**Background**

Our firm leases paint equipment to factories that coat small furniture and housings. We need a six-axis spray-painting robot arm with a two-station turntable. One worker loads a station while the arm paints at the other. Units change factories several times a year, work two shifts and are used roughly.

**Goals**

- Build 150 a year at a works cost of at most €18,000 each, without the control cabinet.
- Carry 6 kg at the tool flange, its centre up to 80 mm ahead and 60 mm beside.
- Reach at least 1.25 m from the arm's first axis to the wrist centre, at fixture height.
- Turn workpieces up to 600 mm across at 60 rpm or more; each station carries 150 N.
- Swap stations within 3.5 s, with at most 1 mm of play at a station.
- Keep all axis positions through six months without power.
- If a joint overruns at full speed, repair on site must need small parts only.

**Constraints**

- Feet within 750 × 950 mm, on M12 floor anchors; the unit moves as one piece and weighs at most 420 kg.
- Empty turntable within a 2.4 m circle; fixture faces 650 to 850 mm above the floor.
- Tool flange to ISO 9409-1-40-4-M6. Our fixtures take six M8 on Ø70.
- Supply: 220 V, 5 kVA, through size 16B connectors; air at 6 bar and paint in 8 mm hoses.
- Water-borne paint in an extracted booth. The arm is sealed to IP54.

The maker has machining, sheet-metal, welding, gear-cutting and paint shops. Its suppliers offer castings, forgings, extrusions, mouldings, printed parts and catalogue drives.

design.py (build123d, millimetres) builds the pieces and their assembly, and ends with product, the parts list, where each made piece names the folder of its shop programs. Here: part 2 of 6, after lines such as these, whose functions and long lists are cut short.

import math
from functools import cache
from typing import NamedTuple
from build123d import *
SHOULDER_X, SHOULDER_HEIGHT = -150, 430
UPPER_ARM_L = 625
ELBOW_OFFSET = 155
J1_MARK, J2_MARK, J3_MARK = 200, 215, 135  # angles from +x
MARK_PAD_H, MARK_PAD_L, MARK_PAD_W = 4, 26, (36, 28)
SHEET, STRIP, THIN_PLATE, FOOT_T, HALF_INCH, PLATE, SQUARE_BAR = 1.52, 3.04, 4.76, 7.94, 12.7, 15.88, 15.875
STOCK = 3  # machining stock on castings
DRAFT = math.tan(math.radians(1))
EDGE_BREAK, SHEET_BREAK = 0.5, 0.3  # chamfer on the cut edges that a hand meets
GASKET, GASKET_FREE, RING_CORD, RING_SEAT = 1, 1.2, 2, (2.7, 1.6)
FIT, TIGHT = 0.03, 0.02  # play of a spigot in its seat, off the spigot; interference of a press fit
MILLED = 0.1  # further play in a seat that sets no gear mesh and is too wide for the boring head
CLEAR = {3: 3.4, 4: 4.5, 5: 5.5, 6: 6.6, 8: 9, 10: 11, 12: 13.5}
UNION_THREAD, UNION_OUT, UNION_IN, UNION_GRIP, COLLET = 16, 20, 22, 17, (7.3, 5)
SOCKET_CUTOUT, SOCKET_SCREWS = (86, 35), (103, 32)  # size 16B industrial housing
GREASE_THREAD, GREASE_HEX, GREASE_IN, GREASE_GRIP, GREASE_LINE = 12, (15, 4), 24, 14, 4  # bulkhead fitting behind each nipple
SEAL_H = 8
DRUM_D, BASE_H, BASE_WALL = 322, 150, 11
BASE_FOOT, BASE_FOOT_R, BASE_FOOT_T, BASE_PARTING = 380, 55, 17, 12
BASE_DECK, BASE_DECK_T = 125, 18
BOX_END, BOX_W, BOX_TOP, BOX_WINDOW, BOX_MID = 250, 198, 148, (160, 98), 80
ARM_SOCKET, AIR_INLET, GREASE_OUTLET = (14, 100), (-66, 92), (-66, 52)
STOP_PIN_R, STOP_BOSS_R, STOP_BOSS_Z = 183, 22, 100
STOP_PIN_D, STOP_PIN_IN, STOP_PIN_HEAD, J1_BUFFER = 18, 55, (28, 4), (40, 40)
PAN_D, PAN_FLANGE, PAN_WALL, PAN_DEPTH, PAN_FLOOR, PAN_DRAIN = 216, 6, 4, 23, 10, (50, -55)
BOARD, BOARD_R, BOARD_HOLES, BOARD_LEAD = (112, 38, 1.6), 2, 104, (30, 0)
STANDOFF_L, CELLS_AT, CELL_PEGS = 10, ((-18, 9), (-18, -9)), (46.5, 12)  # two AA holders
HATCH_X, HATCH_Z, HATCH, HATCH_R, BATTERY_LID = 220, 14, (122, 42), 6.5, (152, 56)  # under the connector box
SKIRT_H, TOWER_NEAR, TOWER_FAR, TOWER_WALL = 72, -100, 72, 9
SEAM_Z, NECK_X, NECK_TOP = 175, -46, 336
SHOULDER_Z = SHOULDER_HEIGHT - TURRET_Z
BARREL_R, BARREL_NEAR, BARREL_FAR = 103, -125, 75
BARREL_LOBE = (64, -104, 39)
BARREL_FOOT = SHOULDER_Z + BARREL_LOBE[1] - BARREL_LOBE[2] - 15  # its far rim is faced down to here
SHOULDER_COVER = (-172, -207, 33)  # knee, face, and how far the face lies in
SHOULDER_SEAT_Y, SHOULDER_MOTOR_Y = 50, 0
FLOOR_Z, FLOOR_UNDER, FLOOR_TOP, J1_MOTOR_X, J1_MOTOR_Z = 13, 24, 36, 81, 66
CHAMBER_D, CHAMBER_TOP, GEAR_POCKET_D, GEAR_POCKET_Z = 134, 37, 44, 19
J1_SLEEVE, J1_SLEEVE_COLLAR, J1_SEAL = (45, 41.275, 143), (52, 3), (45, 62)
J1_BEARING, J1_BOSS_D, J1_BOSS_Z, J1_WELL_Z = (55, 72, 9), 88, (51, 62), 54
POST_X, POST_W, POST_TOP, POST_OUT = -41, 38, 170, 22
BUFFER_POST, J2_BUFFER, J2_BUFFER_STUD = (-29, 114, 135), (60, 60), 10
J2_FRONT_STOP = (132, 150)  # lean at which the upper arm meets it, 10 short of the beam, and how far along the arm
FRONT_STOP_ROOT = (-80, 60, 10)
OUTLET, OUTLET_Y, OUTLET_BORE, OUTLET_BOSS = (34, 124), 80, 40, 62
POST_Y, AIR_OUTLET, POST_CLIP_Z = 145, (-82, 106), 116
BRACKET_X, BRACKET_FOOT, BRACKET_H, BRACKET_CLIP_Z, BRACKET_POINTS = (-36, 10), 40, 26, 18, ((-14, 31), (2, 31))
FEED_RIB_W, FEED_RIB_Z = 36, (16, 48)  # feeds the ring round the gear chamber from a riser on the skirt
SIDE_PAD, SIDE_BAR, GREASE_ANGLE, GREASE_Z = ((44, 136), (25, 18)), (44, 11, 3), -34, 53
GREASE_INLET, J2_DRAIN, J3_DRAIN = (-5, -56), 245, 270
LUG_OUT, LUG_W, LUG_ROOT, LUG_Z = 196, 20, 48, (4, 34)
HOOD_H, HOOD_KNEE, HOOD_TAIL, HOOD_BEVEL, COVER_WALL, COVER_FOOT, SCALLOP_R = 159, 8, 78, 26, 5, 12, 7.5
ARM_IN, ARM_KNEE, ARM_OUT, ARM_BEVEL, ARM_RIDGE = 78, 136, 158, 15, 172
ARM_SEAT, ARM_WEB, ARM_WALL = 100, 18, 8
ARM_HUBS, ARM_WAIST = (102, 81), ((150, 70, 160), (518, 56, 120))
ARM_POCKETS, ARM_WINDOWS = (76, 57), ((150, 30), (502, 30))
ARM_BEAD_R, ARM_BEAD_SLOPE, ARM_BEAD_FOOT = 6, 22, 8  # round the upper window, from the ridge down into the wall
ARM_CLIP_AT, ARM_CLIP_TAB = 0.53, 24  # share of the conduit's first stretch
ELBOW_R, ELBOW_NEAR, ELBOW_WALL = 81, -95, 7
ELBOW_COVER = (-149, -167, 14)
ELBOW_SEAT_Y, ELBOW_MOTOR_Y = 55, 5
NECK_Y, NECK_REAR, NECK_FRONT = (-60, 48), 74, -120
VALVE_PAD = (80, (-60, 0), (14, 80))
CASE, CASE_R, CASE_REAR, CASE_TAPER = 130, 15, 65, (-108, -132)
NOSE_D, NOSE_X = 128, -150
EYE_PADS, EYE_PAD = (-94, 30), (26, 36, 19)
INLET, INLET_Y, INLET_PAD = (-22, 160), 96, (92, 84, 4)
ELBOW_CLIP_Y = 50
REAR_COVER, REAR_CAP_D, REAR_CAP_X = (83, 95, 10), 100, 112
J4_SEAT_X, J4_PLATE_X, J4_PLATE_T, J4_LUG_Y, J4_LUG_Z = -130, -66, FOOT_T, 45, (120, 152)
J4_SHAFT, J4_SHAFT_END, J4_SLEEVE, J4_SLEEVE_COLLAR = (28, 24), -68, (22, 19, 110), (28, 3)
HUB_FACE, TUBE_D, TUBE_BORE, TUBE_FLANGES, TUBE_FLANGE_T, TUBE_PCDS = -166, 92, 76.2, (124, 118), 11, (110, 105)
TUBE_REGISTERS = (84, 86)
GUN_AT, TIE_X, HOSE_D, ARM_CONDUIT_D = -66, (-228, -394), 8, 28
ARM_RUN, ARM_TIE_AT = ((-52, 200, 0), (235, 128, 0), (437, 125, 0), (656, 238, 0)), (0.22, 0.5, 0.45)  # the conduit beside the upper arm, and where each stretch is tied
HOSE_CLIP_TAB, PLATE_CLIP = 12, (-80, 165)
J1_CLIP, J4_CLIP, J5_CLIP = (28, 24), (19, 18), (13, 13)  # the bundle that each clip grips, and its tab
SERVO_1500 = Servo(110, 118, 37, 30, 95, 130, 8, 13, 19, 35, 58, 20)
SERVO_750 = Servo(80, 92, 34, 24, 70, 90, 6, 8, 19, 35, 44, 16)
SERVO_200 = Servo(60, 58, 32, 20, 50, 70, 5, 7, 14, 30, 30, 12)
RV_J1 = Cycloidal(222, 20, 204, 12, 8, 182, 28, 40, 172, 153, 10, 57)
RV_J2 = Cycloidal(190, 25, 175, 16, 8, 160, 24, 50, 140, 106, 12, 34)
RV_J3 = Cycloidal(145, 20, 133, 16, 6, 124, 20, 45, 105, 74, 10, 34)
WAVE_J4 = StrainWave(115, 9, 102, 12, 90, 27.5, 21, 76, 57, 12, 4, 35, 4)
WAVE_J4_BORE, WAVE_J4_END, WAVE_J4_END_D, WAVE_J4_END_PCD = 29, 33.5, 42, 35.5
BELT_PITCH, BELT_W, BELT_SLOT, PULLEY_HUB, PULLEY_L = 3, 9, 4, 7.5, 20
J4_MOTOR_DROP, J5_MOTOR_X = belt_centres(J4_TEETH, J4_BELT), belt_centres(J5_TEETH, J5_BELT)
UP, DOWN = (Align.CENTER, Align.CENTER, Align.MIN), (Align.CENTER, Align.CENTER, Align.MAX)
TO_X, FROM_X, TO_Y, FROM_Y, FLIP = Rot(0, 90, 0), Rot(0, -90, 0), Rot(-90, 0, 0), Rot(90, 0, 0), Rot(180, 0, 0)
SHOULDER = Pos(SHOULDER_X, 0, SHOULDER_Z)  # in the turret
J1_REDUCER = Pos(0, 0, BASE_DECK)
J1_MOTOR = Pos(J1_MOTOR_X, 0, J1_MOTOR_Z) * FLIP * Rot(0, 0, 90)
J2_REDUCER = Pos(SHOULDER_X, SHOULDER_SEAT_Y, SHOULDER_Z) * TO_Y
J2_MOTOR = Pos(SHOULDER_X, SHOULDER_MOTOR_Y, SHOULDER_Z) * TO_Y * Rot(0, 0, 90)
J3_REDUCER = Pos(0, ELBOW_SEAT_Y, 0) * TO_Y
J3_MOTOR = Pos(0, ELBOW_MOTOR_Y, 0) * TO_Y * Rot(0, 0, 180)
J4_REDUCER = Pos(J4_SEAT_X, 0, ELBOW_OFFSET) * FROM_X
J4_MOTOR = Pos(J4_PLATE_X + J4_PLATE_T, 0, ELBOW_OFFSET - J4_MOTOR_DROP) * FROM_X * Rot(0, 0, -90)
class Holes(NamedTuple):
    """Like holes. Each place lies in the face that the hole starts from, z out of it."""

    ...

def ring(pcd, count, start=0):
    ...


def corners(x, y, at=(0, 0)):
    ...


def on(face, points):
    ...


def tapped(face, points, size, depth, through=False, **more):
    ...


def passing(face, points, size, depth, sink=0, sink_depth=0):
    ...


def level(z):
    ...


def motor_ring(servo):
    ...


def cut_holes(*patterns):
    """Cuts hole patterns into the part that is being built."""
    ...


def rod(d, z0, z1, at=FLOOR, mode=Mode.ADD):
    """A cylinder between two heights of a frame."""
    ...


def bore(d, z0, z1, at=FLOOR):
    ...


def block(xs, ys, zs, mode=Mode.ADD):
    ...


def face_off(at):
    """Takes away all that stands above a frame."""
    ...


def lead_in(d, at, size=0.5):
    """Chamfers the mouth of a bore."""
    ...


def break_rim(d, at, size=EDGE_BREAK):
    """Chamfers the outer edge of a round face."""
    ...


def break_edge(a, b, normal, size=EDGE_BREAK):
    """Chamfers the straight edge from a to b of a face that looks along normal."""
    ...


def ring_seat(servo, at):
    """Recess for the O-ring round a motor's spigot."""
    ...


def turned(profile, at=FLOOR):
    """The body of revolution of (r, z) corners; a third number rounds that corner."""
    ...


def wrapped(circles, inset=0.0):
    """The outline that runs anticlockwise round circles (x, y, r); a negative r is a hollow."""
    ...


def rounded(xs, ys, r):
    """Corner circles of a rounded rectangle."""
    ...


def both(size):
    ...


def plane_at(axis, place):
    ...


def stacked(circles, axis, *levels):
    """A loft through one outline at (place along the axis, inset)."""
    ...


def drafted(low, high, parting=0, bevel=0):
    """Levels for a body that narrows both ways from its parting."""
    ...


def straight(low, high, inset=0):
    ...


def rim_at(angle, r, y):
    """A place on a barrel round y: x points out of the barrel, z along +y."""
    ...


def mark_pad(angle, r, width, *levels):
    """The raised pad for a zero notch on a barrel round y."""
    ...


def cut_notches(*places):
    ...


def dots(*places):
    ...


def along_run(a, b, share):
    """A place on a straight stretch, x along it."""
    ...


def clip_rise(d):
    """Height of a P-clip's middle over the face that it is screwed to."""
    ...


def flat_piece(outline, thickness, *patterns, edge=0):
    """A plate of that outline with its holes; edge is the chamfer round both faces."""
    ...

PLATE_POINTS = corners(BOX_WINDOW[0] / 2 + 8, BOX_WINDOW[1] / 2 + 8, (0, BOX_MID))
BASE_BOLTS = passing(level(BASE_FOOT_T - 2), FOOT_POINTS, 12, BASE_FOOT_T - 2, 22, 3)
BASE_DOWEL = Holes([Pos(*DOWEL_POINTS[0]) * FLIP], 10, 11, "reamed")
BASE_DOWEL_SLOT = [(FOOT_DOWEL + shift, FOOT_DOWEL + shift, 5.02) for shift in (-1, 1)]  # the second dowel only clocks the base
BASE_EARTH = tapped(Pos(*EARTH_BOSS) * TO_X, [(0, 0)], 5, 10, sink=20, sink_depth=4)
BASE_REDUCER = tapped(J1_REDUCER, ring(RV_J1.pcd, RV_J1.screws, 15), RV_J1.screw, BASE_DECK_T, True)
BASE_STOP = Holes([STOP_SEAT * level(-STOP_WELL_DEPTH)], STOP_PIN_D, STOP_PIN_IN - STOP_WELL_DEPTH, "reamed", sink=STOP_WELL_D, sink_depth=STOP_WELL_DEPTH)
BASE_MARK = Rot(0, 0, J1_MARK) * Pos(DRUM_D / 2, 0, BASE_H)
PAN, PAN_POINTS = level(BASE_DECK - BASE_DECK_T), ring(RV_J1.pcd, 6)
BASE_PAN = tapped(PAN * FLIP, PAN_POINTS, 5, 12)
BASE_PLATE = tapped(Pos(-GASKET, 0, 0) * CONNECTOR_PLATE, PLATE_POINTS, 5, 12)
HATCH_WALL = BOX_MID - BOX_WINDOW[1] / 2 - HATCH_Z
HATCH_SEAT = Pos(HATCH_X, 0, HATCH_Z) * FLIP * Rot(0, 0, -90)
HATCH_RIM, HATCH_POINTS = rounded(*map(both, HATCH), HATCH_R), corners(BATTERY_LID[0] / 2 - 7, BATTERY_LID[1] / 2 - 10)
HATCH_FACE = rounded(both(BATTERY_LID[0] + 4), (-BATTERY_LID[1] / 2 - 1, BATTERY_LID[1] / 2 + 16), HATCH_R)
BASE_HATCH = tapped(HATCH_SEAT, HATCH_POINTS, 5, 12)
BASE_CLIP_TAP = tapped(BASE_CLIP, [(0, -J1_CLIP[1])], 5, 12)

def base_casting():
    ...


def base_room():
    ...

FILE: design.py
@cache
def make_base():
    with BuildPart() as base:
        add(base_casting())
        add(base_room(), mode=Mode.SUBTRACT)
        face_off(FLIP)
        face_off(level(BASE_H))
        face_off(Pos(BOX_END, 0, 0) * TO_X)
        bore(RV_J1.od + 6, 0, 10, J1_REDUCER)
        bore(RV_J1.body + MILLED, -BASE_DECK_T - 1, 0, J1_REDUCER)
        lead_in(RV_J1.body + MILLED, J1_REDUCER)
        add(stacked(BASE_DOWEL_SLOT, "z", *straight(0, BASE_DOWEL.depth)), mode=Mode.SUBTRACT)
        bore(PAN_D + 4, -STOCK - 1, 0, PAN)
        for plan, depth in ((HATCH_FACE, HATCH_Z), (HATCH_RIM, -HATCH_WALL - 1)):  # battery hatch
            add(stacked(plan, "z", *straight(0, depth)).moved(HATCH_SEAT), mode=Mode.SUBTRACT)
        lead_in(STOP_PIN_D, BASE_STOP.places[0])
        cut_notches(BASE_MARK)
        cut_holes(BASE_BOLTS, BASE_DOWEL, BASE_REDUCER, BASE_STOP, BASE_PLATE, BASE_EARTH, BASE_PAN, BASE_HATCH, BASE_CLIP_TAP)
    return base.part


def pin_profile():
    r, head, top = (STOP_PIN_D + 1.5 * TIGHT) / 2, STOP_PIN_HEAD[0] / 2, J1_BUFFER[1] + STOP_PIN_HEAD[1]
    return [(0, 1 - STOP_PIN_IN), (r - 0.5, 1 - STOP_PIN_IN), (r, 3 - STOP_PIN_IN), (r, J1_BUFFER[1]), (head, J1_BUFFER[1]), (head, top - 1), (head - 1, top), (0, top)]


STOP_PIN_PULLER = tapped(level(J1_BUFFER[1] + STOP_PIN_HEAD[1]), [(0, 0)], 8, 14)


def make_stop_pin():
    with BuildPart() as pin:  # in a crash at full speed it bends before the castings break, and is pulled and renewed
        add(turned(pin_profile()))
        cut_holes(STOP_PIN_PULLER)
    return pin.part


def pan_profile():
    r, seat, hole, low = RV_J1.body / 2, J1_SEAL[1] / 2, J1_SEAL[0] / 2 + 2.5, -PAN_DEPTH - PAN_FLOOR
    outside = [(hole, low), (r + PAN_WALL - 1, low), (r + PAN_WALL, low + 1), (r + PAN_WALL, -PAN_FLANGE), (PAN_D / 2, -PAN_FLANGE), (PAN_D / 2, 0)]
    return [*outside, (r + 0.5, 0), (r, -0.5), (r, -PAN_DEPTH), (seat + 0.5, -PAN_DEPTH), (seat, -PAN_DEPTH - 1), (seat, -PAN_DEPTH - SEAL_H), (hole, -PAN_DEPTH - SEAL_H)]


PAN_SCREWS = passing(level(-PAN_FLANGE) * FLIP, PAN_POINTS, 5, PAN_FLANGE)
PAN_PORT = tapped(Pos(*PAN_DRAIN, -PAN_DEPTH - PAN_FLOOR) * FLIP, [(0, 0)], 10, PAN_FLOOR, True, fine=1)


def make_j1_grease_pan():
    with BuildPart() as pan:  # closes the reducer's open underside
        add(turned(pan_profile()))
        cut_holes(PAN_SCREWS, PAN_PORT)
    return pan.part


PLATE_SCREWS = passing(level(THIN_PLATE), PLATE_POINTS, 5, THIN_PLATE)
PLATE_SOCKET = tapped(level(THIN_PLATE), corners(SOCKET_SCREWS[0] / 2, SOCKET_SCREWS[1] / 2, ARM_SOCKET), 4, THIN_PLATE, True)
PLATE_PORTS = tapped(level(THIN_PLATE), [AIR_INLET, GREASE_OUTLET], UNION_THREAD, THIN_PLATE, True, fine=1)
PLATE_RIM = rounded(both(BOX_W - 6), (BASE_PARTING + 3, BOX_TOP - 3), 6)


def connector_plate_outline():
    with BuildSketch() as outline:
        add(wrapped(PLATE_RIM))
        with Locations(ARM_SOCKET):
            RectangleRounded(*SOCKET_CUTOUT, 2, mode=Mode.SUBTRACT)
    return outline.face()


def make_connector_plate():
    return flat_piece(connector_plate_outline(), THIN_PLATE, PLATE_SCREWS, PLATE_SOCKET, PLATE_PORTS)


def gasket(outer, inner, points, size, boss):
    """A flat seal between two outlines, with an eye round each screw; fitted, it is squeezed by a sixth."""
    with BuildSketch() as outline:
        add(inner)
        with Locations(*points):
            Circle(boss, mode=Mode.SUBTRACT)
    with BuildSketch() as seal:
        add(outer)
        add(outline.sketch, mode=Mode.SUBTRACT)
        with Locations(*points):
            Circle(CLEAR[size] / 2, mode=Mode.SUBTRACT)
    return flat_piece(seal.face(), GASKET_FREE)


def make_connector_gasket():
    return gasket(wrapped(PLATE_RIM), wrapped(rounded(both(BOX_WINDOW[0]), (BOX_MID - BOX_WINDOW[1] / 2, BOX_MID + BOX_WINDOW[1] / 2), 10)), PLATE_POINTS, 5, 5)


BATTERY_LID_RIM = rounded(*map(both, BATTERY_LID), HATCH_R)
BATTERY_LID_SCREWS = passing(level(THIN_PLATE), HATCH_POINTS, 5, THIN_PLATE)
BATTERY_LID_BOARD = tapped(FLIP, [(x, 0) for x in both(BOARD_HOLES)], 3, THIN_PLATE, True)


def make_battery_lid():
    return flat_piece(wrapped(BATTERY_LID_RIM), THIN_PLATE, BATTERY_LID_SCREWS, BATTERY_LID_BOARD)  # brings the battery board out on its slack lead


def make_battery_gasket():
    return gasket(wrapped(BATTERY_LID_RIM), wrapped(HATCH_RIM), HATCH_POINTS, 5, 5)


def make_battery_board():
    screws, pegs = [(x, 0) for x in both(BOARD_HOLES)], [peg for cell in CELLS_AT for peg in corners(CELL_PEGS[0] / 2, CELL_PEGS[1] / 2, cell)[1::2]]
    return flat_piece(wrapped(rounded(both(BOARD[0]), both(BOARD[1]), BOARD_R)), BOARD[2], *(Holes(on(level(BOARD[2]), points), d, BOARD[2]) for points, d in ((screws, 3.2), (pegs, 2.6))))


# Turret
BARREL = [(SHOULDER_X, SHOULDER_Z, BARREL_R), (SHOULDER_X + BARREL_LOBE[0], SHOULDER_Z + BARREL_LOBE[1], BARREL_LOBE[2])]
SHOULDER_POINTS = [(SHOULDER_X + x, SHOULDER_Z + z) for x, z in [*ring(2 * BARREL_R - 22, 4, -4)[:3], (BARREL_LOBE[0], BARREL_LOBE[1] - BARREL_LOBE[2] + 11)]]
HOOD_POINTS = [(47, TOWER_NEAR + 9), *ring(DRUM_D - 15, 9, -20)[:2], (0, TOWER_FAR - 9)]
J1_PAD = [(x, y, 13) for x, y in corners(43, 43, (J1_MOTOR_X, 0))]
POST_RIM = rounded([BUFFER_POST[0] + x for x in both(J2_BUFFER[0] - 1)], (SKIRT_H - 20, BUFFER_POST[2]), 4)
POST_FACE = rounded([BUFFER_POST[0] + x for x in both(J2_BUFFER[0] + 20)], (SKIRT_H + 5, BUFFER_POST[2] + 12), 10)
TURRET_CARRIER = tapped(level(FLOOR_Z) * FLIP, ring(RV_J1.out_pcd, 6, 30), RV_J1.out_screw, 25)
TURRET_J1 = tapped(J1_MOTOR * FLIP, motor_ring(SERVO_1500), SERVO_1500.screw, 16)
TURRET_J2 = tapped(J2_MOTOR * level(13), motor_ring(SERVO_1500), SERVO_1500.screw, 13, True)
TURRET_REDUCER = tapped(J2_REDUCER, ring(RV_J2.pcd, RV_J2.screws), RV_J2.screw, 18)
TURRET_COVER = tapped(Pos(0, BARREL_NEAR, 0) * FROM_Y, SHOULDER_POINTS, 6, 14)
TURRET_HOOD = tapped(level(SEAM_Z), HOOD_POINTS, 6, 14)
FRONT_STOP = SHOULDER * Rot(0, -90 - J2_FRONT_STOP[0], 0) * Pos(J2_FRONT_STOP[1], BUFFER_POST[1], ARM_WAIST[0][1] + J2_BUFFER[1]) * Rot(0, 180, 0)
FRONT_STOP_RIM = [*((*tuple((FRONT_STOP * Pos(x, 0, -5)).position)[::2], 5) for x in both(J2_BUFFER[0] - 6)[::-1]), FRONT_STOP_ROOT]
TURRET_BUFFERS = Holes([seat * Rot(-math.degrees(math.atan(DRAFT)), 0, 0) for seat in (Pos(*BUFFER_POST), FRONT_STOP)], J2_BUFFER_STUD, 17, "tapped")
BRACKET = Pos(0, clip_rise(J1_CLIP[0]), J1_BOSS_Z[1])
TURRET_BRACKET = tapped(BRACKET, BRACKET_POINTS, 5, 12)
OUTLET_SEAT = Pos(OUTLET[0], OUTLET_Y, OUTLET[1]) * TO_Y
TURRET_OUTLET = tapped(OUTLET_SEAT, ring(OUTLET_BOSS - 11, 2), 4, 10)
TURRET_PORT = tapped(Pos(AIR_OUTLET[0], TOWER_FAR, AIR_OUTLET[1]) * TO_Y, [(0, 0)], UNION_THREAD, TOWER_WALL, True, fine=1)
TURRET_CLIP = Pos(BUFFER_POST[0] - HOSE_CLIP_TAB / 2, POST_Y, POST_CLIP_Z) * TO_Y * Rot(0, 0, 90)
TURRET_CLIP_TAP = tapped(TURRET_CLIP, [(0, -HOSE_CLIP_TAB)], 5, 10)
TURRET_SIDE = tapped(Pos(0, TOWER_NEAR - SIDE_BAR[2], 0) * FROM_Y, corners(SIDE_PAD[1][0] / 2, SIDE_PAD[1][1] / 2, SIDE_PAD[0]), 5, 8)  # for a hose bracket
TURRET_GREASE = tapped(Rot(0, 0, GREASE_ANGLE) * Pos(DRUM_D / 2, 0, GREASE_Z) * TO_X, [(0, 0)], GREASE_THREAD, TOWER_WALL + 3, True, fine=1)
TURRET_PLUG = tapped(level(FLOOR_TOP - 1), [(105, -75)], 10, FLOOR_TOP - 1 - FLOOR_UNDER, True, fine=1)  # holds the casting on the mill and is plugged after
TURRET_GREASE_WAY = tapped(level(CHAMBER_TOP + 10), [GREASE_INLET], 6, 10, True)
TURRET_DRAIN = tapped(SHOULDER * rim_at(J2_DRAIN, BARREL_R, SHOULDER_SEAT_Y - RV_J2.back - 7.5) * TO_X, [(0, 0)], 10, BARREL_R - RV_J2.body / 2 + 2 * STOCK, True, fine=1)  # grease outlet
TURRET_MARKS = Rot(0, 0, J1_MARK) * Pos(DRUM_D / 2, 0, 0) * FLIP, SHOULDER * rim_at(J2_MARK, BARREL_R + MARK_PAD_H - 1, BARREL_FAR)
J1_BEARING_TOP = CHAMBER_TOP + J1_BEARING[2]


def tower_plan(inset, x0):
    """The turret's plan above its skirt, from x0 back."""
    with BuildSketch() as plan:
        Circle(DRUM_D / 2 - inset)
        add(wrapped(rounded((x0, DRUM_D), (TOWER_NEAR + inset, TOWER_FAR - inset), 6)), mode=Mode.INTERSECT)
    return plan.face()


def stop_lug():
    """Meets the buffer on the base; its flanks are hollow, so that its root is broad."""
    hollow = J1_BUFFER[0] / 2 + 1
    x, y = math.sqrt(STOP_PIN_R**2 - ((LUG_W + J1_BUFFER[0]) / 2) ** 2), LUG_W / 2 + hollow
    with BuildPart() as lug:
        add(stacked(rounded((DRUM_D / 2 - 9, LUG_OUT), LUG_Z, 4), "y", *drafted(*both(LUG_ROOT))))
        add([stacked([(x, side * y, hollow), (x + LUG_ROOT, side * y, hollow)], "z", *straight(0, SKIRT_H)) for side in (-1, 1)], mode=Mode.SUBTRACT)
    return lug.part


def buffer_boss(rim):
    """Carries one of the two buffers that end the upper arm's swing."""
    root, end = TOWER_FAR - 4, POST_Y - 1
    return stacked(rim, "y", *((y, (y - BUFFER_POST[1]) * DRAFT) for y in (root, end)), (end + 3, 3))


def feed_rib():
    """Runs in the floor from the ring round the gear chamber to the skirt."""
    return stacked(rounded(both(FEED_RIB_W), FEED_RIB_Z, 6), "y", *straight(CHAMBER_D / 2 + STOCK, DRUM_D / 2))


@cache
def turret_casting():
    r, seam = DRUM_D / 2, SEAM_Z + STOCK
    with BuildPart() as casting:
        add(turned([(0, -2 * STOCK), (r, -STOCK), (r, SHOULDER_Z - 40), (0, SHOULDER_Z - 40)]))
        add(stacked(rounded((NECK_X - 20, DRUM_D), (seam + 1.5, 2 * SHOULDER_Z), 6), "y", (-r - 1, -r * DRAFT), (0, 0), (r + 1, -r * DRAFT)), mode=Mode.SUBTRACT)
        add(stacked(rounded((SHOULDER_X, NECK_X), (SEAM_Z - 20, NECK_TOP), 12), "y", *drafted(TOWER_NEAR - 5, TOWER_FAR + 5)))
        for side, way in ((TOWER_NEAR, -1), (TOWER_FAR, 1)):  # ledges of the skirt
            with BuildSketch(Plane.YZ) as ledge:
                Polygon((side, SKIRT_H + 3), (way * (r + 5), SKIRT_H - 3), (way * (r + 5), 2 * SHOULDER_Z), (side, 2 * SHOULDER_Z), align=None)
                fillet(ledge.vertices().sort_by_distance((side, SKIRT_H))[0], 6)
            extrude(amount=DRUM_D, both=True, mode=Mode.SUBTRACT)
        rims = [e for e in casting.edges() if e.length > 60 and abs(math.hypot(*tuple(e @ 0.5)[:2]) - r) < 0.01 and SKIRT_H - 5 < (e @ 0.5).Z < SKIRT_H + 3]
        fillet(rims, 5)
        add(stacked(BARREL, "y", *drafted(BARREL_NEAR - STOCK, BARREL_FAR + STOCK)))
        add(stacked(rounded((POST_X - POST_W / 2, POST_X + POST_W / 2), (SKIRT_H - 20, POST_TOP), 11), "y", (TOWER_NEAR + 4, 0), (TOWER_NEAR - POST_OUT + 8, 1), (TOWER_NEAR - POST_OUT, 9)))
        add(stacked([(*OUTLET, OUTLET_BOSS / 2 + 1), (BUFFER_POST[0], POST_CLIP_Z, 12)], "y", (TOWER_FAR - 4, 0), (OUTLET_Y + STOCK, 1)))
        add([stop_lug(), buffer_boss(POST_RIM), buffer_boss(FRONT_STOP_RIM)])
        add(mark_pad(J2_MARK, BARREL_R, MARK_PAD_W[0], (BARREL_FAR - MARK_PAD_L, 0), (BARREL_FAR + STOCK, 1)).moved(SHOULDER))
        (x, z), (length, width, proud) = SIDE_PAD[0], SIDE_BAR
        for rise in both(SIDE_PAD[1][1]):  # bars under the hose bracket
            add(stacked(rounded((x - length / 2, x + length / 2), (z + rise - width / 2, z + rise + width / 2), 3), "y", (TOWER_NEAR + 1, -0.5), (TOWER_NEAR - proud, 0.5)))
    return casting.part


@cache
def turret_room():
    r = DRUM_D / 2 - TOWER_WALL
    with BuildPart() as room:
        extrude(tower_plan(TOWER_WALL, -DRUM_D).moved(level(FLOOR_TOP + 8)), amount=SEAM_Z - FLOOR_TOP - 20)
        add(turned([(0, FLOOR_TOP - 1), (r + 0.5, FLOOR_TOP - 1, 6), (r + 0.5, SKIRT_H - 12, 6), (0, SKIRT_H - 12)]))
        extrude(tower_plan(TOWER_WALL + 0.5, NECK_X + 22).moved(level(SEAM_Z - 20)), amount=30)
        add(stacked(BARREL, "y", (BARREL_NEAR - 10, TOWER_WALL + 2), (SHOULDER_MOTOR_Y - STOCK - 5, TOWER_WALL), (SHOULDER_MOTOR_Y - STOCK, TOWER_WALL + 5)))
        with BuildSketch(Plane.XY.offset(SEAM_Z - 14)):  # blunts the edge between tower and barrel
            add(tower_plan(TOWER_WALL + 0.5, SHOULDER_X + 8))
            with Locations((SHOULDER_X + 20, SHOULDER_MOTOR_Y - STOCK - 50.5)):
                Rectangle(40, 100, mode=Mode.INTERSECT)
        extrude(amount=11)
        rod(RV_J1.output + 8, FLOOR_TOP - 1, CHAMBER_TOP + 10, mode=Mode.SUBTRACT)  # roof of the gear chamber
        rod(J1_BOSS_D, FLOOR_TOP, J1_BOSS_Z[1], mode=Mode.SUBTRACT)  # boss for the centre gear's bearing and the cable sleeve
        add(stacked([(*p, 9) for p in BRACKET_POINTS], "z", *straight(FLOOR_TOP - J1_BOSS_Z[1], 0)).moved(BRACKET), mode=Mode.SUBTRACT)  # pad for the harness bracket
        add(stacked(J1_PAD, "z", *straight(FLOOR_TOP - 3, J1_MOTOR_Z + STOCK)), mode=Mode.SUBTRACT)
        rod(SERVO_1500.pilot - 2 * STOCK, J1_WELL_Z, J1_MOTOR_Z + 10, Pos(J1_MOTOR_X, 0))
        rod(GEAR_POCKET_D - 2 * STOCK, CHAMBER_TOP - STOCK, J1_WELL_Z, Pos(J1_MOTOR_X, 0))  # cored way for the input gear
        add(stacked(rounded([POST_X + x for x in both(POST_W)], (FLOOR_TOP, POST_TOP), 16), "y", (TOWER_NEAR + TOWER_WALL + 2, TOWER_WALL), (TOWER_NEAR - POST_OUT + TOWER_WALL + 4, TOWER_WALL + 1), (TOWER_NEAR - POST_OUT + TOWER_WALL, TOWER_WALL + 5)))  # hollow of the upright rib
        add(feed_rib(), mode=Mode.SUBTRACT)
        for x, y in HOOD_POINTS:
            bore(15, SEAM_Z - 30, SEAM_Z + 20, Pos(x, y))
        block((SIDE_PAD[0][0] - 22, SIDE_PAD[0][0] + 22), (TOWER_NEAR, TOWER_NEAR + TOWER_WALL + 6), (SIDE_PAD[0][1] - 18, SIDE_PAD[0][1] + 18), Mode.SUBTRACT)
        for x, z in SHOULDER_POINTS:
            bore(20, BARREL_NEAR - 20, BARREL_NEAR + 24, Pos(x, 0, z) * TO_Y)
        add(turned([(0, -60), (SERVO_1500.pilot / 2 - STOCK, -60), (SERVO_1500.pilot / 2 - STOCK, 13 - SHOULDER_SEAT_Y), (RV_J2.body / 2 - STOCK, 13 - SHOULDER_SEAT_Y, 4), (RV_J2.body / 2 - STOCK, STOCK), (RV_J2.od / 2 - STOCK, STOCK), (RV_J2.od / 2 - STOCK, RV_J2.flange + STOCK), (RV_J2.od / 2 - 6, 60), (0, 60)], J2_REDUCER))
    return room.part


@cache
def turret_underside():
    r, pad, chamber, seat = DRUM_D / 2 - TOWER_WALL, RV_J1.output / 2 + 4, CHAMBER_D / 2 - STOCK, J1_BEARING[1] / 2 - 2 * STOCK
    with BuildPart() as room:
        add(turned([(0, -42), (r, -36), (r, FLOOR_UNDER, 6), (pad, FLOOR_UNDER, 4), (pad, FLOOR_Z - STOCK - 2), (chamber, FLOOR_Z - STOCK - 2), (chamber, CHAMBER_TOP - STOCK, 4), (seat, CHAMBER_TOP - STOCK), (seat, J1_BOSS_Z[0] - STOCK, 4), (0, J1_BOSS_Z[0] - STOCK)]))
        bore(GEAR_POCKET_D + 10, FLOOR_Z - 1, FLOOR_UNDER + 1, Pos(J1_MOTOR_X + 12, 0))  # floor under the input gear
        add(stacked([(x, 0, GEAR_POCKET_D / 2 - STOCK) for x in (J1_MOTOR_X / 2, J1_MOTOR_X)], "z", *straight(GEAR_POCKET_Z + STOCK, CHAMBER_TOP - STOCK)))  # its cored pocket, open to the chamber
        add(feed_rib(), mode=Mode.SUBTRACT)
    return room.part


@cache
def make_turret():
    with BuildPart() as turret:
        add(turret_casting())
        add([turret_room(), turret_underside()], mode=Mode.SUBTRACT)
        face_off(FLIP)
        block((-DRUM_D, 0), (BARREL_NEAR - 20, BARREL_NEAR), (SKIRT_H + 20, 2 * SHOULDER_Z), Mode.SUBTRACT)
        add(stacked(rounded((-DRUM_D, NECK_X + 2), (BARREL_FOOT, 2 * SHOULDER_Z), 50), "y", *straight(BARREL_FAR, BARREL_FAR + 20)), mode=Mode.SUBTRACT)
        block((NECK_X + 2, DRUM_D), both(DRUM_D), (SEAM_Z, SEAM_Z + 20), Mode.SUBTRACT)
        bore(RV_J1.output + 20, 0, FLOOR_Z - 2)  # seat of the J1 carrier
        bore(RV_J1.output, 0, FLOOR_Z)
        bore(CHAMBER_D, 0, CHAMBER_TOP)
        bore(J1_BEARING[1], 0, J1_BEARING_TOP)
        lead_in(J1_BEARING[1], level(CHAMBER_TOP) * FLIP)
        bore(J1_BEARING[1] - 6, 0, J1_BOSS_Z[0])
        bore(J1_SLEEVE[0], 0, J1_BOSS_Z[1])
        lead_in(J1_SLEEVE[0], level(J1_BOSS_Z[0]) * FLIP)
        add(stacked(J1_PAD, "z", *straight(J1_MOTOR_Z, J1_MOTOR_Z + STOCK + 1, -0.5)), mode=Mode.SUBTRACT)
        bore(SERVO_1500.pilot, 0, 7, J1_MOTOR)
        bore(GEAR_POCKET_D, GEAR_POCKET_Z, J1_MOTOR_Z, Pos(J1_MOTOR_X, 0))
        bore(RV_J2.od + 1, 0, 40, J2_REDUCER)
        bore(RV_J2.body, -RV_J2.back - 2, 0, J2_REDUCER)
        lead_in(RV_J2.body, J2_REDUCER)
        bore(SERVO_1500.pilot, -1, 14, J2_MOTOR)
        bore(SERVO_1500.pcd + 26, -10, 0, J2_MOTOR)
        bore(OUTLET_BOSS + 4, 0, 10, OUTLET_SEAT)
        bore(OUTLET_BORE, -20, 0, OUTLET_SEAT)
        add(stacked(POST_FACE, "y", *straight(POST_Y, POST_Y + 10)), mode=Mode.SUBTRACT)
        ring_seat(SERVO_1500, J1_MOTOR)
        ring_seat(SERVO_1500, J2_MOTOR)
        cut_notches(*TURRET_MARKS)
        cut_holes(TURRET_PORT, TURRET_CLIP_TAP, TURRET_SIDE, TURRET_GREASE, TURRET_GREASE_WAY, TURRET_DRAIN, TURRET_PLUG, TURRET_BRACKET)
        cut_holes(TURRET_CARRIER, TURRET_J1, TURRET_J2, TURRET_REDUCER, TURRET_COVER, TURRET_HOOD, TURRET_BUFFERS, TURRET_OUTLET)
    return turret.part


BRACKET_CLIP = level(BRACKET_CLIP_Z) * FROM_Y * Rot(0, 0, -90)
BRACKET_HOLES = passing(level(STRIP), BRACKET_POINTS, 5, STRIP), passing(BRACKET_CLIP, [(0, -J1_CLIP[1])], 5, STRIP)


def make_harness_bracket():
    with BuildPart() as bracket:  # holds the harness over the J1 sleeve
        for wall, mode in ((0, Mode.ADD), (STRIP, Mode.SUBTRACT)):
            add(stacked(rounded((wall, 2 * BRACKET_FOOT), (wall, 2 * BRACKET_H), 2 * STRIP - wall), "x", *straight(*BRACKET_X)), mode=mode)
        block(BRACKET_X, (0, BRACKET_FOOT), (0, BRACKET_H), Mode.INTERSECT)
        cut_holes(*BRACKET_HOLES)
    return bracket.part


def scallops(points, centre, axis, seat, end, radius, through):
    """Pockets for screw heads, open to the outside of a cover; they widen from their seat toward its top."""
    out = lambda p: Vector(*p) + (Vector(*p) - Vector(*centre(p))).normalized() * through
    return [stacked([(*p, radius), (*tuple(out(p))[:2], radius + 1)], axis, (seat, 0), (end, -abs(end - seat) * DRAFT)) for p in points]


def hood_centre(point):
    return (point[0], 0) if point[0] < J1_MOTOR_X else (0, 0)

def hood_body(wall, foot):
    r, x0 = DRUM_D / 2 - wall, NECK_X + 3 + wall
    slope = (HOOD_H - HOOD_TAIL) / (DRUM_D / 2 - HOOD_KNEE)
    roof = [(HOOD_KNEE - 10, HOOD_H - 40, 40), (-DRUM_D, HOOD_H - 40, 40), (-DRUM_D, -200, 40), (DRUM_D, -200, 40), (DRUM_D, HOOD_H - 45 - slope * (DRUM_D - HOOD_KNEE), 40)]
    with BuildPart() as body:
        add(turned([(0, foot), (r, foot), (r - HOOD_TAIL * DRAFT, HOOD_TAIL - 14 - wall / 2), (r - 60, HOOD_TAIL + 60), (r - 60, HOOD_H + 5), (0, HOOD_H + 5)], Rot(0, 0, 180)).fuse(stacked(rounded((-r, 50), both(DRUM_D - 110), 6), "z", *straight(HOOD_TAIL - 20, HOOD_H + 5))))
        add(stacked(rounded((x0, DRUM_D), (TOWER_NEAR + wall, TOWER_FAR - wall), 12 - wall), "z", (foot, 0), (HOOD_H + 5, HOOD_H * DRAFT)), mode=Mode.INTERSECT)
        add(stacked(roof, "y", (TOWER_NEAR - 1 + wall * 0.4, HOOD_BEVEL + wall), (TOWER_NEAR + HOOD_BEVEL + wall * 0.4, wall), (TOWER_FAR - HOOD_BEVEL - wall * 0.4, wall), (TOWER_FAR + 1 - wall * 0.4, HOOD_BEVEL + wall)), mode=Mode.INTERSECT)
    return body.part


HOOD_SCREWS = passing(level(COVER_FOOT), HOOD_POINTS, 6, COVER_FOOT, 13, 3)


@cache
def hood_casting():
    with BuildPart() as room:
        add(hood_body(COVER_WALL, -STOCK - 1))
        add(scallops(HOOD_POINTS, hood_centre, "z", -STOCK - 2, HOOD_H, SCALLOP_R + COVER_WALL, 12), mode=Mode.SUBTRACT)
    with BuildPart() as casting:
        add(hood_body(0, -STOCK))
        add(room.part, mode=Mode.SUBTRACT)
        add(scallops(HOOD_POINTS, hood_centre, "z", COVER_FOOT + 2, HOOD_H + 5, SCALLOP_R, 12), mode=Mode.SUBTRACT)
    return casting.part


def make_turret_cover():
    with BuildPart() as cover:
        add(hood_casting())
        face_off(FLIP)
        cut_holes(HOOD_SCREWS)
    return cover.part


def make_turret_gasket():
    return gasket(tower_plan(0.5, NECK_X + 4), tower_plan(TOWER_WALL, NECK_X + 22), HOOD_POINTS, 6, 7)


def motor_cover_casting(outline, points, rim, knee, face, bevel):
    """A cup over a motor, open toward +y at its rim."""
    edge, centre = abs(rim) * DRAFT, lambda p: max(outline, key=lambda c: c[2] - math.dist(c[:2], p))[:2]
    with BuildPart() as room:
        add(stacked(outline, "y", (rim + STOCK + 1, edge + COVER_WALL), (knee + 2, edge + COVER_WALL + 1), (face + COVER_WALL, edge + bevel + 2)))
        fillet([e for e in room.edges() if abs((e @ 0).Y - (e @ 0.7).Y) < 0.01 and (e @ 0).Y < rim], 3)
        add(scallops(points, centre, "y", rim + STOCK + 2, face, SCALLOP_R + COVER_WALL, 12), mode=Mode.SUBTRACT)
    with BuildPart() as casting:
        add(stacked(outline, "y", (rim + STOCK, edge), (knee, edge + 1), (face, edge + bevel)))
        fillet([e for e in casting.edges() if abs((e @ 0).Y - (e @ 0.7).Y) < 0.01 and (e @ 0).Y < rim], 3)
        add(room.part, mode=Mode.SUBTRACT)
        add(scallops(points, centre, "y", rim - COVER_FOOT - 2, face - 1, SCALLOP_R - 1, 12), mode=Mode.SUBTRACT)
    return casting.part


SHOULDER_COVER_SCREWS = passing(Pos(0, BARREL_NEAR - GASKET - COVER_FOOT, 0) * FROM_Y, SHOULDER_POINTS, 6, COVER_FOOT, 11, 3)


@cache
def shoulder_cover_casting():
    return motor_cover_casting(BARREL, SHOULDER_POINTS, BARREL_NEAR - GASKET, *SHOULDER_COVER)


def make_shoulder_cover():
    with BuildPart() as cover:
        add(shoulder_cover_casting())
        face_off(Pos(0, BARREL_NEAR - GASKET, 0) * TO_Y)
        cut_holes(SHOULDER_COVER_SCREWS)
    return cover.part


def make_shoulder_gasket():
    return gasket(wrapped(BARREL, 2.5), wrapped(BARREL, TOWER_WALL + 2), SHOULDER_POINTS, 6, 10)


# Upper arm
ARM_ENDS = ((0, RV_J2), (UPPER_ARM_L, RV_J3))
ARM_SCREWS = [passing(Pos(x, ARM_SEAT + ARM_WEB, 0) * TO_Y, ring(rv.out_pcd, 6), rv.out_screw, ARM_WEB, 2 * rv.out_screw + 2, STOCK) for x, rv in ARM_ENDS]
ARM_GREASE = tapped(Pos(0, ARM_SEAT + ARM_WEB, 0) * TO_Y, [(x, 0) for x, _ in ARM_ENDS], 10, ARM_WEB, True, sink=16, sink_depth=STOCK, fine=1)  # grease inlets of both reducers
ARM_CLAMPS = passing(Pos(0, ARM_SEAT - 4, 0) * FROM_Y, [(x, z) for x in (RV_J2.output / 2 + 9, UPPER_ARM_L - RV_J3.output / 2 - 7) for z in both(32)], 6, ARM_WEB + 6)  # hold the casting on the mill
ARM_CLIP = along_run(*ARM_RUN[:2], ARM_CLIP_AT) * TO_Y * level(-clip_rise(ARM_CONDUIT_D))
ARM_CLIP_TAP = tapped(ARM_CLIP, [(0, -ARM_CLIP_TAB)], 5, 12)
ARM_MARK_ANGLES = J2_MARK - 90, J3_MARK - 90
ARM_MARKS = [Pos(x, 0, 0) * rim_at(angle, r + MARK_PAD_H - 1, ARM_IN) * FLIP for (x, _), angle, r in zip(ARM_ENDS, ARM_MARK_ANGLES, (BARREL_R, ELBOW_R))]


def window_bead(foot=0):
    """The round rim of the upper window, on which conduit and hoses ride as J3 swings; outside, a foot gives it draft."""
    (x, r), y = ARM_WINDOWS[1], ARM_RIDGE - ARM_WALL / 2
    with BuildPart() as bead:
        with BuildSketch(Plane.YZ):
            add(wrapped([(r, 0, ARM_BEAD_R)] + [(r + foot / 8, -foot, ARM_BEAD_R)] * bool(foot)))
        revolve(axis=Axis.Z, revolution_arc=180)
        with Locations([Pos(0, end) * TO_X for end in both(2 * r)]):
            Sphere(ARM_BEAD_R, arc_size1=0, align=UP)
    with BuildPart() as rim:
        add(bead.part.moved(Pos(x - r, y, 0) * Rot(0, 0, -ARM_BEAD_SLOPE) * Pos(r, 0, 0) * TO_Y))
        split(bisect_by=plane_at("y", ARM_RIDGE))  # flush with the ridge, on which the arm lies on the mill
    return rim.part


@cache
def upper_arm_casting():
    hollows = [(x, half + r, -r) for x, half, r in ARM_WAIST]
    outline = [(0, 0, ARM_HUBS[0]), *((x, -z, r) for x, z, r in hollows), (UPPER_ARM_L, 0, ARM_HUBS[1]), *hollows[::-1]]
    with BuildPart() as casting:
        add(stacked(outline, "y", (ARM_IN, 0), (ARM_KNEE, 1), (ARM_OUT, ARM_BEVEL)))
        fillet([e for e in casting.edges() if abs((e @ 0).Y - (e @ 0.7).Y) < 0.01 and (e @ 0).Y > ARM_IN + 1], 6)
        add(stacked([(ARM_WINDOWS[0][0] + 20, 0, 42), (ARM_WINDOWS[1][0] - 40, 0, 36)], "y", (ARM_OUT - 2, 0), (ARM_RIDGE - 4, 7), (ARM_RIDGE, 16)))  # ridge over the cable way
        add(window_bead(ARM_BEAD_FOOT))
        for (x, _), angle, hub, width in zip(ARM_ENDS, ARM_MARK_ANGLES, ARM_HUBS, MARK_PAD_W):
            add(mark_pad(angle, hub, width, (ARM_IN, 0), (ARM_IN + MARK_PAD_L, 1)).moved(Pos(x, 0, 0)))
        for (x, rv), hub in zip(ARM_ENDS, ARM_HUBS):  # skirts round the reducers
            add(stacked([(x, 0, hub - 5)], "y", (ARM_IN - 1, 0), (ARM_IN + 12, 1), (ARM_SEAT - 4, 6)), mode=Mode.SUBTRACT)
    return casting.part


@cache
def upper_arm_room():
    duct = [(ARM_HUBS[0] + 66, 0, ARM_WAIST[0][1] - ARM_WALL - 2), (UPPER_ARM_L - ARM_HUBS[1] - 52, 0, ARM_WAIST[1][1] - ARM_WALL)]
    with BuildPart() as room:
        add(stacked(duct, "y", (ARM_IN + ARM_WALL, 4), (ARM_IN + ARM_WALL + 4, 0), (ARM_KNEE - 3, 0), (ARM_OUT - ARM_WALL, 12)))
        add(stacked([(ARM_WINDOWS[0][0] + 20, 0, 30), (ARM_WINDOWS[1][0] - 15, 0, 25)], "y", (ARM_KNEE, 0), (ARM_OUT - 4, 0), (ARM_RIDGE - ARM_WALL, 9)))
        for (x, _), pocket, (window, r) in zip(ARM_ENDS, ARM_POCKETS, ARM_WINDOWS):
            add(stacked([(x, 0, pocket), (window, 0, r)], "y", (ARM_SEAT + ARM_WEB + 2, 4), (ARM_SEAT + ARM_WEB + 6, 0), (ARM_RIDGE + 25, 2)))
        add(window_bead(), mode=Mode.SUBTRACT)
        bore(16, -35, 0, ARM_CLIP_TAP.places[0])  # boss for the conduit's clip
    return room.part


@cache
def make_upper_arm():
    with BuildPart() as arm:
        add(upper_arm_casting())
        add(upper_arm_room(), mode=Mode.SUBTRACT)
        for x, rv in ARM_ENDS:
            bore(rv.output + MILLED, ARM_IN, ARM_SEAT, Pos(x, 0, 0) * TO_Y)
        cut_notches(*ARM_MARKS)
        cut_holes(*ARM_SCREWS, ARM_GREASE, ARM_CLAMPS, ARM_CLIP_TAP)
    return arm.part


# Elbow
CASE_Z = (ELBOW_OFFSET - CASE / 2, ELBOW_OFFSET + CASE / 2)
ELBOW_POINTS = ring(2 * ELBOW_R - 20, 3, 0)
REAR_POINTS = corners(CASE / 2 - 11, CASE / 2 - 11, (0, ELBOW_OFFSET))
J4_PLATE_POINTS = corners(J4_LUG_Y + 6, 8, (0, sum(J4_LUG_Z) / 2 - ELBOW_OFFSET + J4_MOTOR_DROP))
J4_LUG_FACES = [rounded(sorted((side * (J4_LUG_Y - 8), side * (CASE / 2 - ELBOW_WALL - 1))), (J4_LUG_Z[0] - 10, J4_LUG_Z[1] + 10), 9.8) for side in (-1, 1)]
INLET_SEAT = Pos(INLET[0], INLET_Y, INLET[1]) * TO_Y
ELBOW_REDUCER = tapped(J3_REDUCER, ring(RV_J3.pcd, RV_J3.screws), RV_J3.screw, 14)
ELBOW_J3 = tapped(J3_MOTOR * level(12), motor_ring(SERVO_750), SERVO_750.screw, 12, True)
ELBOW_COVER_TAPS = tapped(Pos(0, ELBOW_NEAR, 0) * FROM_Y, ELBOW_POINTS, 6, 14)
ELBOW_J4 = tapped(J4_REDUCER, ring(WAVE_J4.pcd, WAVE_J4.screws), WAVE_J4.screw, 12)
ELBOW_LUGS = tapped(J4_MOTOR * level(J4_PLATE_T) * Rot(0, 180, 0), J4_PLATE_POINTS, 5, 14)
ELBOW_REAR = tapped(plane_at("x", CASE_REAR).location, REAR_POINTS, 5, 12)
ELBOW_INLET = tapped(INLET_SEAT, ring(OUTLET_BOSS - 11, 2), 4, 10)
ELBOW_PAD = tapped(plane_at("x", VALVE_PAD[0]).location, corners(21, 16, (-30, 56)), 5, 8)  # for a valve block
ELBOW_EYES = tapped(level(CASE_Z[1] + EYE_PAD[2] - 1), [(x, 0) for x in EYE_PADS], 8, 16)
ELBOW_DRAIN = tapped(rim_at(J3_DRAIN, ELBOW_R, ELBOW_SEAT_Y - RV_J3.back - 9) * TO_X, [(0, 0)], 10, ELBOW_R - RV_J3.body / 2 + STOCK + 1, True, fine=1)  # grease outlet
ELBOW_CLIP = Pos(INLET[0] - clip_rise(J4_CLIP[0]), ELBOW_CLIP_Y, INLET[1]) * TO_X * Rot(0, 0, -90)
ELBOW_CLIP_TAP = tapped(ELBOW_CLIP, [(0, -J4_CLIP[1])], 5, 12)
ELBOW_MARK = rim_at(J3_MARK, ELBOW_R + MARK_PAD_H - 1, BARREL_FAR)
ELBOW_DOT = dots(Pos(NOSE_X + 4, 0, ELBOW_OFFSET + NOSE_D / 2 - 0.5))


def neck_outline(wall):
    return [(0, 0, NECK_REAR - wall), (NECK_REAR - 16 - 1.6 * wall, CASE_Z[0] - 14 + 3 * wall, 16), (NECK_FRONT + 16 + wall, CASE_Z[0] + 4 + wall, 16)]


@cache
def elbow_casting():
    nose, axis = NOSE_D / 2, Pos(0, 0, ELBOW_OFFSET) * TO_X
    with BuildPart() as casting:
        add(stacked(rounded((NOSE_X - 40, CASE_REAR + 40), CASE_Z, 20), "y", (-CASE / 2, CASE_R * 0.8), (-CASE / 2 + CASE_R * 0.7, 1), (0, 0), (CASE / 2 - CASE_R * 0.7, 1), (CASE / 2, CASE_R * 0.8)))
        add(turned([(0, CASE_TAPER[1]), (nose - 1, CASE_TAPER[1]), (CASE * 0.7, CASE_TAPER[0]), (CASE * 0.7, CASE_REAR + STOCK - 1), (0, CASE_REAR + STOCK + 1)], axis), mode=Mode.INTERSECT)
        add(turned([(0, NOSE_X - STOCK - 1), (nose - 0.5, NOSE_X - STOCK + 0.5), (nose - 0.5, CASE_TAPER[0]), (0, CASE_TAPER[0])], axis))
        add(stacked(neck_outline(0), "y", *drafted(*NECK_Y, bevel=4)))
        add(stacked(rounded((NECK_REAR - 20, VALVE_PAD[0] + STOCK), VALVE_PAD[2], 3), "y", (VALVE_PAD[1][0] + 1, 1), (VALVE_PAD[1][1], 0)))
        add(stacked([(0, 0, ELBOW_R)], "y", *drafted(ELBOW_NEAR - STOCK, BARREL_FAR + STOCK)))
        for x in EYE_PADS:
            add(stacked(rounded((x - EYE_PAD[0] / 2, x + EYE_PAD[0] / 2), (CASE_Z[1] - 8, CASE_Z[1] + EYE_PAD[2] + 1), 5), "y", *drafted(*both(EYE_PAD[1]), bevel=3)))
        add(stacked([(*INLET, OUTLET_BOSS / 2 + 1)], "y", (CASE / 2 - 4, 0), (INLET_Y + STOCK, 1)))
        add(stacked(rounded(*map(both, INLET_PAD[:2]), 10), "y", (CASE / 2 - 2, 0), (CASE / 2 + INLET_PAD[2], 1.5)).moved(Pos(INLET[0], 0, INLET[1])))
        add(mark_pad(J3_MARK, ELBOW_R, MARK_PAD_W[1], (NECK_Y[1] - 2, 0), (BARREL_FAR + STOCK, 1)))
    return casting.part


@cache
def elbow_room():
    half, barrel = CASE / 2 - ELBOW_WALL, ELBOW_R - ELBOW_WALL - 1.5
    with BuildPart() as room:
        add(stacked(rounded((-half, half), (ELBOW_OFFSET - half, ELBOW_OFFSET + half), 16), "x", (J4_SEAT_X + 20, 10), (J4_SEAT_X + 32, 0), (CASE_REAR + 10, 0)))
        add(stacked(neck_outline(ELBOW_WALL + 3), "y", *straight(NECK_Y[0] + ELBOW_WALL, NECK_Y[1] - ELBOW_WALL)))
        rod(RV_J3.od + 2, ELBOW_MOTOR_Y - STOCK, BARREL_FAR, TO_Y, Mode.SUBTRACT)  # housing of the J3 reducer
        add(turned([(0, ELBOW_NEAR - 10), (barrel, ELBOW_NEAR - 10), (barrel, ELBOW_MOTOR_Y - STOCK, 4), (0, ELBOW_MOTOR_Y - STOCK)], TO_Y))
        add(turned([(0, -60), (SERVO_750.pilot / 2 - STOCK, -60), (SERVO_750.pilot / 2 - STOCK, ELBOW_MOTOR_Y + 12 - ELBOW_SEAT_Y), (RV_J3.body / 2 - STOCK, ELBOW_MOTOR_Y + 12 - ELBOW_SEAT_Y, 4), (RV_J3.body / 2 - STOCK, RV_J3.flange + STOCK), (RV_J3.body / 2 - 6, 55), (0, 55)], J3_REDUCER))  # the rim is cast thick, to feed the housing
        add(turned([(0, -40), (WAVE_J4.body / 2 - STOCK, -40), (WAVE_J4.body / 2 - STOCK, STOCK), (WAVE_J4.od / 2 - 2, STOCK), (WAVE_J4.od / 2 - 2, 55), (0, 56)], J4_REDUCER))
        rod(OUTLET_BORE + 2, half - 1 - INLET_Y, -14, INLET_SEAT)  # hollow of the conduit's boss
        for x, z in ELBOW_POINTS:
            bore(19, ELBOW_NEAR - 20, ELBOW_NEAR + 24, Pos(x, 0, z) * TO_Y)
        for y, z in REAR_POINTS:
            bore(16, CASE_REAR - 22, CASE_REAR + 20, Pos(0, y, z) * TO_X)
        for side in (-1, 1):  # lugs for the J4 motor plate
            block((J4_PLATE_X - 18, J4_PLATE_X + 2), (side * J4_LUG_Y, side * CASE), J4_LUG_Z, Mode.SUBTRACT)
        add(stacked([(x, -J4_CLIP[1], 7) for x in (0, -12)], "z", *straight(-20, 0)).moved(ELBOW_CLIP), mode=Mode.SUBTRACT)  # lug for the harness clip
    return room.part


@cache
def elbow_faced():
    with BuildPart() as elbow:
        add(elbow_casting())
        add(elbow_room(), mode=Mode.SUBTRACT)
        face_off(Pos(0, ELBOW_NEAR, 0) * FROM_Y)
        bore(2 * ELBOW_R + 10, BARREL_FAR, BARREL_FAR + 10, TO_Y)
        face_off(Pos(NOSE_X, 0, 0) * FROM_X)
        block((CASE_REAR, CASE_REAR + 20), both(CASE + 10), (CASE_Z[0] - 1, CASE_Z[1] + 20), Mode.SUBTRACT)
        face_off(level(CASE_Z[1] + EYE_PAD[2] - 1))
        block((VALVE_PAD[0], VALVE_PAD[0] + 5), (VALVE_PAD[1][0] - 2, VALVE_PAD[1][1] + 2), (VALVE_PAD[2][0] - 1, CASE_Z[0]), Mode.SUBTRACT)
        bore(OUTLET_BOSS + 4, 0, 10, INLET_SEAT)
    return elbow.part


def elbow_rim(axis, place):
    """The outer edge of one of the elbow's faced ends."""
    plane = plane_at(axis, place)
    faces = [f for f in elbow_faced().faces().filter_by(plane) if abs(plane.to_local_coords(f.center()).Z) < 0.01]
    return max(faces, key=lambda f: f.area).outer_wire()


def elbow_rear_corners():
    """The corners of the rear rim that stand clear of the neck, from the near side over the top."""
    clear = [Vector(v) for v in elbow_rim("x", CASE_REAR).vertices() if v.Z > CASE_Z[0] + ELBOW_WALL]
    return sorted(clear, key=lambda v: math.atan2(v.Y, v.Z - ELBOW_OFFSET))


def valve_pad_corners():
    """The same of the valve pad, as far down as it stands clear of the barrel."""
    low = VALVE_PAD[2][0] + 16
    clear = [Vector(v.X, v.Y, max(v.Z, low)) for v in elbow_rim("x", VALVE_PAD[0]).vertices()]
    return sorted(clear, key=lambda v: math.atan2(v.Y - sum(VALVE_PAD[1]) / 2, v.Z - low))


@cache
def make_elbow():
    nose = Pos(NOSE_X, 0, ELBOW_OFFSET) * FROM_X
    with BuildPart() as elbow:
        add(elbow_faced().chamfer(EDGE_BREAK, None, elbow_rim("y", BARREL_FAR).edges()))
        for rim, face in ((elbow_rim("y", ELBOW_NEAR), Pos(0, ELBOW_NEAR, 0) * FROM_Y), (elbow_rim("y", INLET_Y), INLET_SEAT), (elbow_rim("x", NOSE_X), nose)):
            break_rim(2 * rim.edge().radius, face)
        for run in (elbow_rear_corners(), valve_pad_corners()):
            for a, b in zip(run, run[1:]):
                break_edge(a, b, (1, 0, 0))
        bore(RV_J3.od + 1, 0, 40, J3_REDUCER)
        lead_in(RV_J3.od + 1, TO_Y * level(BARREL_FAR))
        bore(RV_J3.body, -RV_J3.back - 2, 0, J3_REDUCER)
        lead_in(RV_J3.body, J3_REDUCER)
        bore(SERVO_750.pilot, -1, 13, J3_MOTOR)
        bore(SERVO_750.pcd + 22, -10, 0, J3_MOTOR)
        ring_seat(SERVO_750, J3_MOTOR)
        bore(WAVE_J4.od + 2, 0, 40, J4_REDUCER)
        lead_in(WAVE_J4.od + 2, nose)
        bore(WAVE_J4.body, -21, 0, J4_REDUCER)
        lead_in(WAVE_J4.body, J4_REDUCER)
        add([stacked(face, "x", *straight(J4_PLATE_X, J4_PLATE_X + 3)) for face in J4_LUG_FACES], mode=Mode.SUBTRACT)
        bore(OUTLET_BORE, -20, 0, INLET_SEAT)
        cut_notches(ELBOW_MARK)
        cut_holes(ELBOW_DRAIN, ELBOW_DOT, ELBOW_CLIP_TAP)
        cut_holes(ELBOW_REDUCER, ELBOW_J3, ELBOW_COVER_TAPS, ELBOW_J4, ELBOW_LUGS, ELBOW_REAR, ELBOW_INLET, ELBOW_PAD, ELBOW_EYES)
        for holes in (ELBOW_PAD, ELBOW_EYES):  # these stay open
            for mouth in holes.places:
                lead_in(holes.d, mouth, EDGE_BREAK)
    return elbow.part


ELBOW_COVER_SCREWS = passing(Pos(0, ELBOW_NEAR - GASKET - COVER_FOOT, 0) * FROM_Y, ELBOW_POINTS, 6, COVER_FOOT, 11, 3)


@cache
def elbow_cover_casting():
    return motor_cover_casting([(0, 0, ELBOW_R)], ELBOW_POINTS, ELBOW_NEAR - GASKET, *ELBOW_COVER)


def make_elbow_cover():
    with BuildPart() as cover:
        add(elbow_cover_casting())
        face_off(Pos(0, ELBOW_NEAR - GASKET, 0) * TO_Y)
        cut_holes(ELBOW_COVER_SCREWS)
    return cover.part


def make_elbow_gasket():
    return gasket(wrapped([(0, 0, ELBOW_R)], 2), wrapped([(0, 0, ELBOW_R)], ELBOW_WALL + 1.5), ELBOW_POINTS, 6, 9)


REAR_RIM = rounded(both(CASE), CASE_Z, CASE_R + 3)
REAR_SCREWS = passing(plane_at("x", REAR_COVER[0]).location, REAR_POINTS, 5, REAR_COVER[0] - CASE_REAR - GASKET, 10, 12)


@cache
def rear_cover_casting():
    rim, (knee, face, bevel), cap = CASE_REAR + GASKET - STOCK, REAR_COVER, [(0, ELBOW_OFFSET, REAR_CAP_D / 2)]
    with BuildPart() as room:
        add(stacked(REAR_RIM, "x", (rim - 1, ELBOW_WALL - 1), (knee - 2, ELBOW_WALL), (face - COVER_WALL, bevel + 3)))
        add(stacked(cap, "x", (knee, COVER_WALL), (REAR_CAP_X - COVER_WALL - 3, COVER_WALL + 1), (REAR_CAP_X - COVER_WALL, COVER_WALL + 4)))
        add([stacked([(y, z, 8)], "x", (rim - 2, 0), (face, -1)) for y, z in REAR_POINTS], mode=Mode.SUBTRACT)
    with BuildPart() as casting:
        add(stacked(REAR_RIM, "x", (rim, 0), (knee, 0.5), (face, bevel)))
        add(stacked(cap, "x", (face - 1, -3), (face + 3, 0), (REAR_CAP_X - 5, 1), (REAR_CAP_X - 1.5, 3), (REAR_CAP_X, 7)))
        add(room.part, mode=Mode.SUBTRACT)
    return casting.part


def make_rear_cover():
    with BuildPart() as cover:
        add(rear_cover_casting())
        face_off(Pos(CASE_REAR + GASKET, 0, 0) * FROM_X)
        cut_holes(REAR_SCREWS)
    return cover.part


def make_rear_gasket():
    return gasket(wrapped(REAR_RIM, 1), wrapped(REAR_RIM, ELBOW_WALL), REAR_POINTS, 5, 7)


# J4 drive
J4_PLATE_MOTOR = tapped(level(J4_PLATE_T), motor_ring(SERVO_200), SERVO_200.screw, J4_PLATE_T, True)
J4_SHAFT_L = J4_SHAFT_END - J4_SEAT_X - WAVE_J4_END
J4_FLAT_Z = J4_SHAFT_L - PULLEY_L + PULLEY_HUB / 2
J4_SHAFT_SCREWS = passing(level(5), ring(WAVE_J4_END_PCD, 6), 3, 5)
J4_SHAFT_PROFILE = [(J4_SHAFT[1] / 2, 0), (WAVE_J4_END_D / 2, 0), (WAVE_J4_END_D / 2, -2), (WAVE_J4_END_D / 2 + 3, -2), (WAVE_J4_END_D / 2 + 3, 5), (J4_SHAFT[0] / 2 - 0.01, 5), (J4_SHAFT[0] / 2 - 0.01, J4_SHAFT_L - 0.5), (J4_SHAFT[0] / 2 - 0.51, J4_SHAFT_L), (J4_SHAFT[1] / 2, J4_SHAFT_L)]
HUB_T, HUB_WEB, HUB_STEP = J4_SEAT_X - WAVE_J4.face - HUB_FACE, 10, 1
HUB_SCREWS = passing(level(HUB_WEB), ring(WAVE_J4.out_pcd, WAVE_J4.out_screws), WAVE_J4.out_screw, HUB_WEB)
HUB_TAPS = tapped(level(HUB_T), ring(TUBE_PCDS[0], 12, 15), 5, HUB_T - HUB_STEP, True)
HUB_SEAT = J4_SLEEVE[0] / 2
HUB_DOT = dots(Pos(TUBE_FLANGES[0] / 2, 0, HUB_STEP + 4) * TO_X)
HUB_PROFILE = [(HUB_SEAT, 0.5), (HUB_SEAT + 0.5, 0), (WAVE_J4.output / 2, 0), (WAVE_J4.output / 2, -1.7), (WAVE_J4.output / 2 + 0.3, -2), (42, -2), (42, HUB_STEP), (TUBE_FLANGES[0] / 2 - 0.5, HUB_STEP), (TUBE_FLANGES[0] / 2, HUB_STEP + 0.5), (TUBE_FLANGES[0] / 2, HUB_T), (TUBE_REGISTERS[0] / 2 - FIT / 2, HUB_T), (TUBE_REGISTERS[0] / 2 - FIT / 2, HUB_T + 2.5), (TUBE_REGISTERS[0] / 2 - 0.5, HUB_T + 3), (34, HUB_T + 3), (34, HUB_WEB), (HUB_SEAT + 0.5, HUB_WEB), (HUB_SEAT, HUB_WEB - 0.5)]
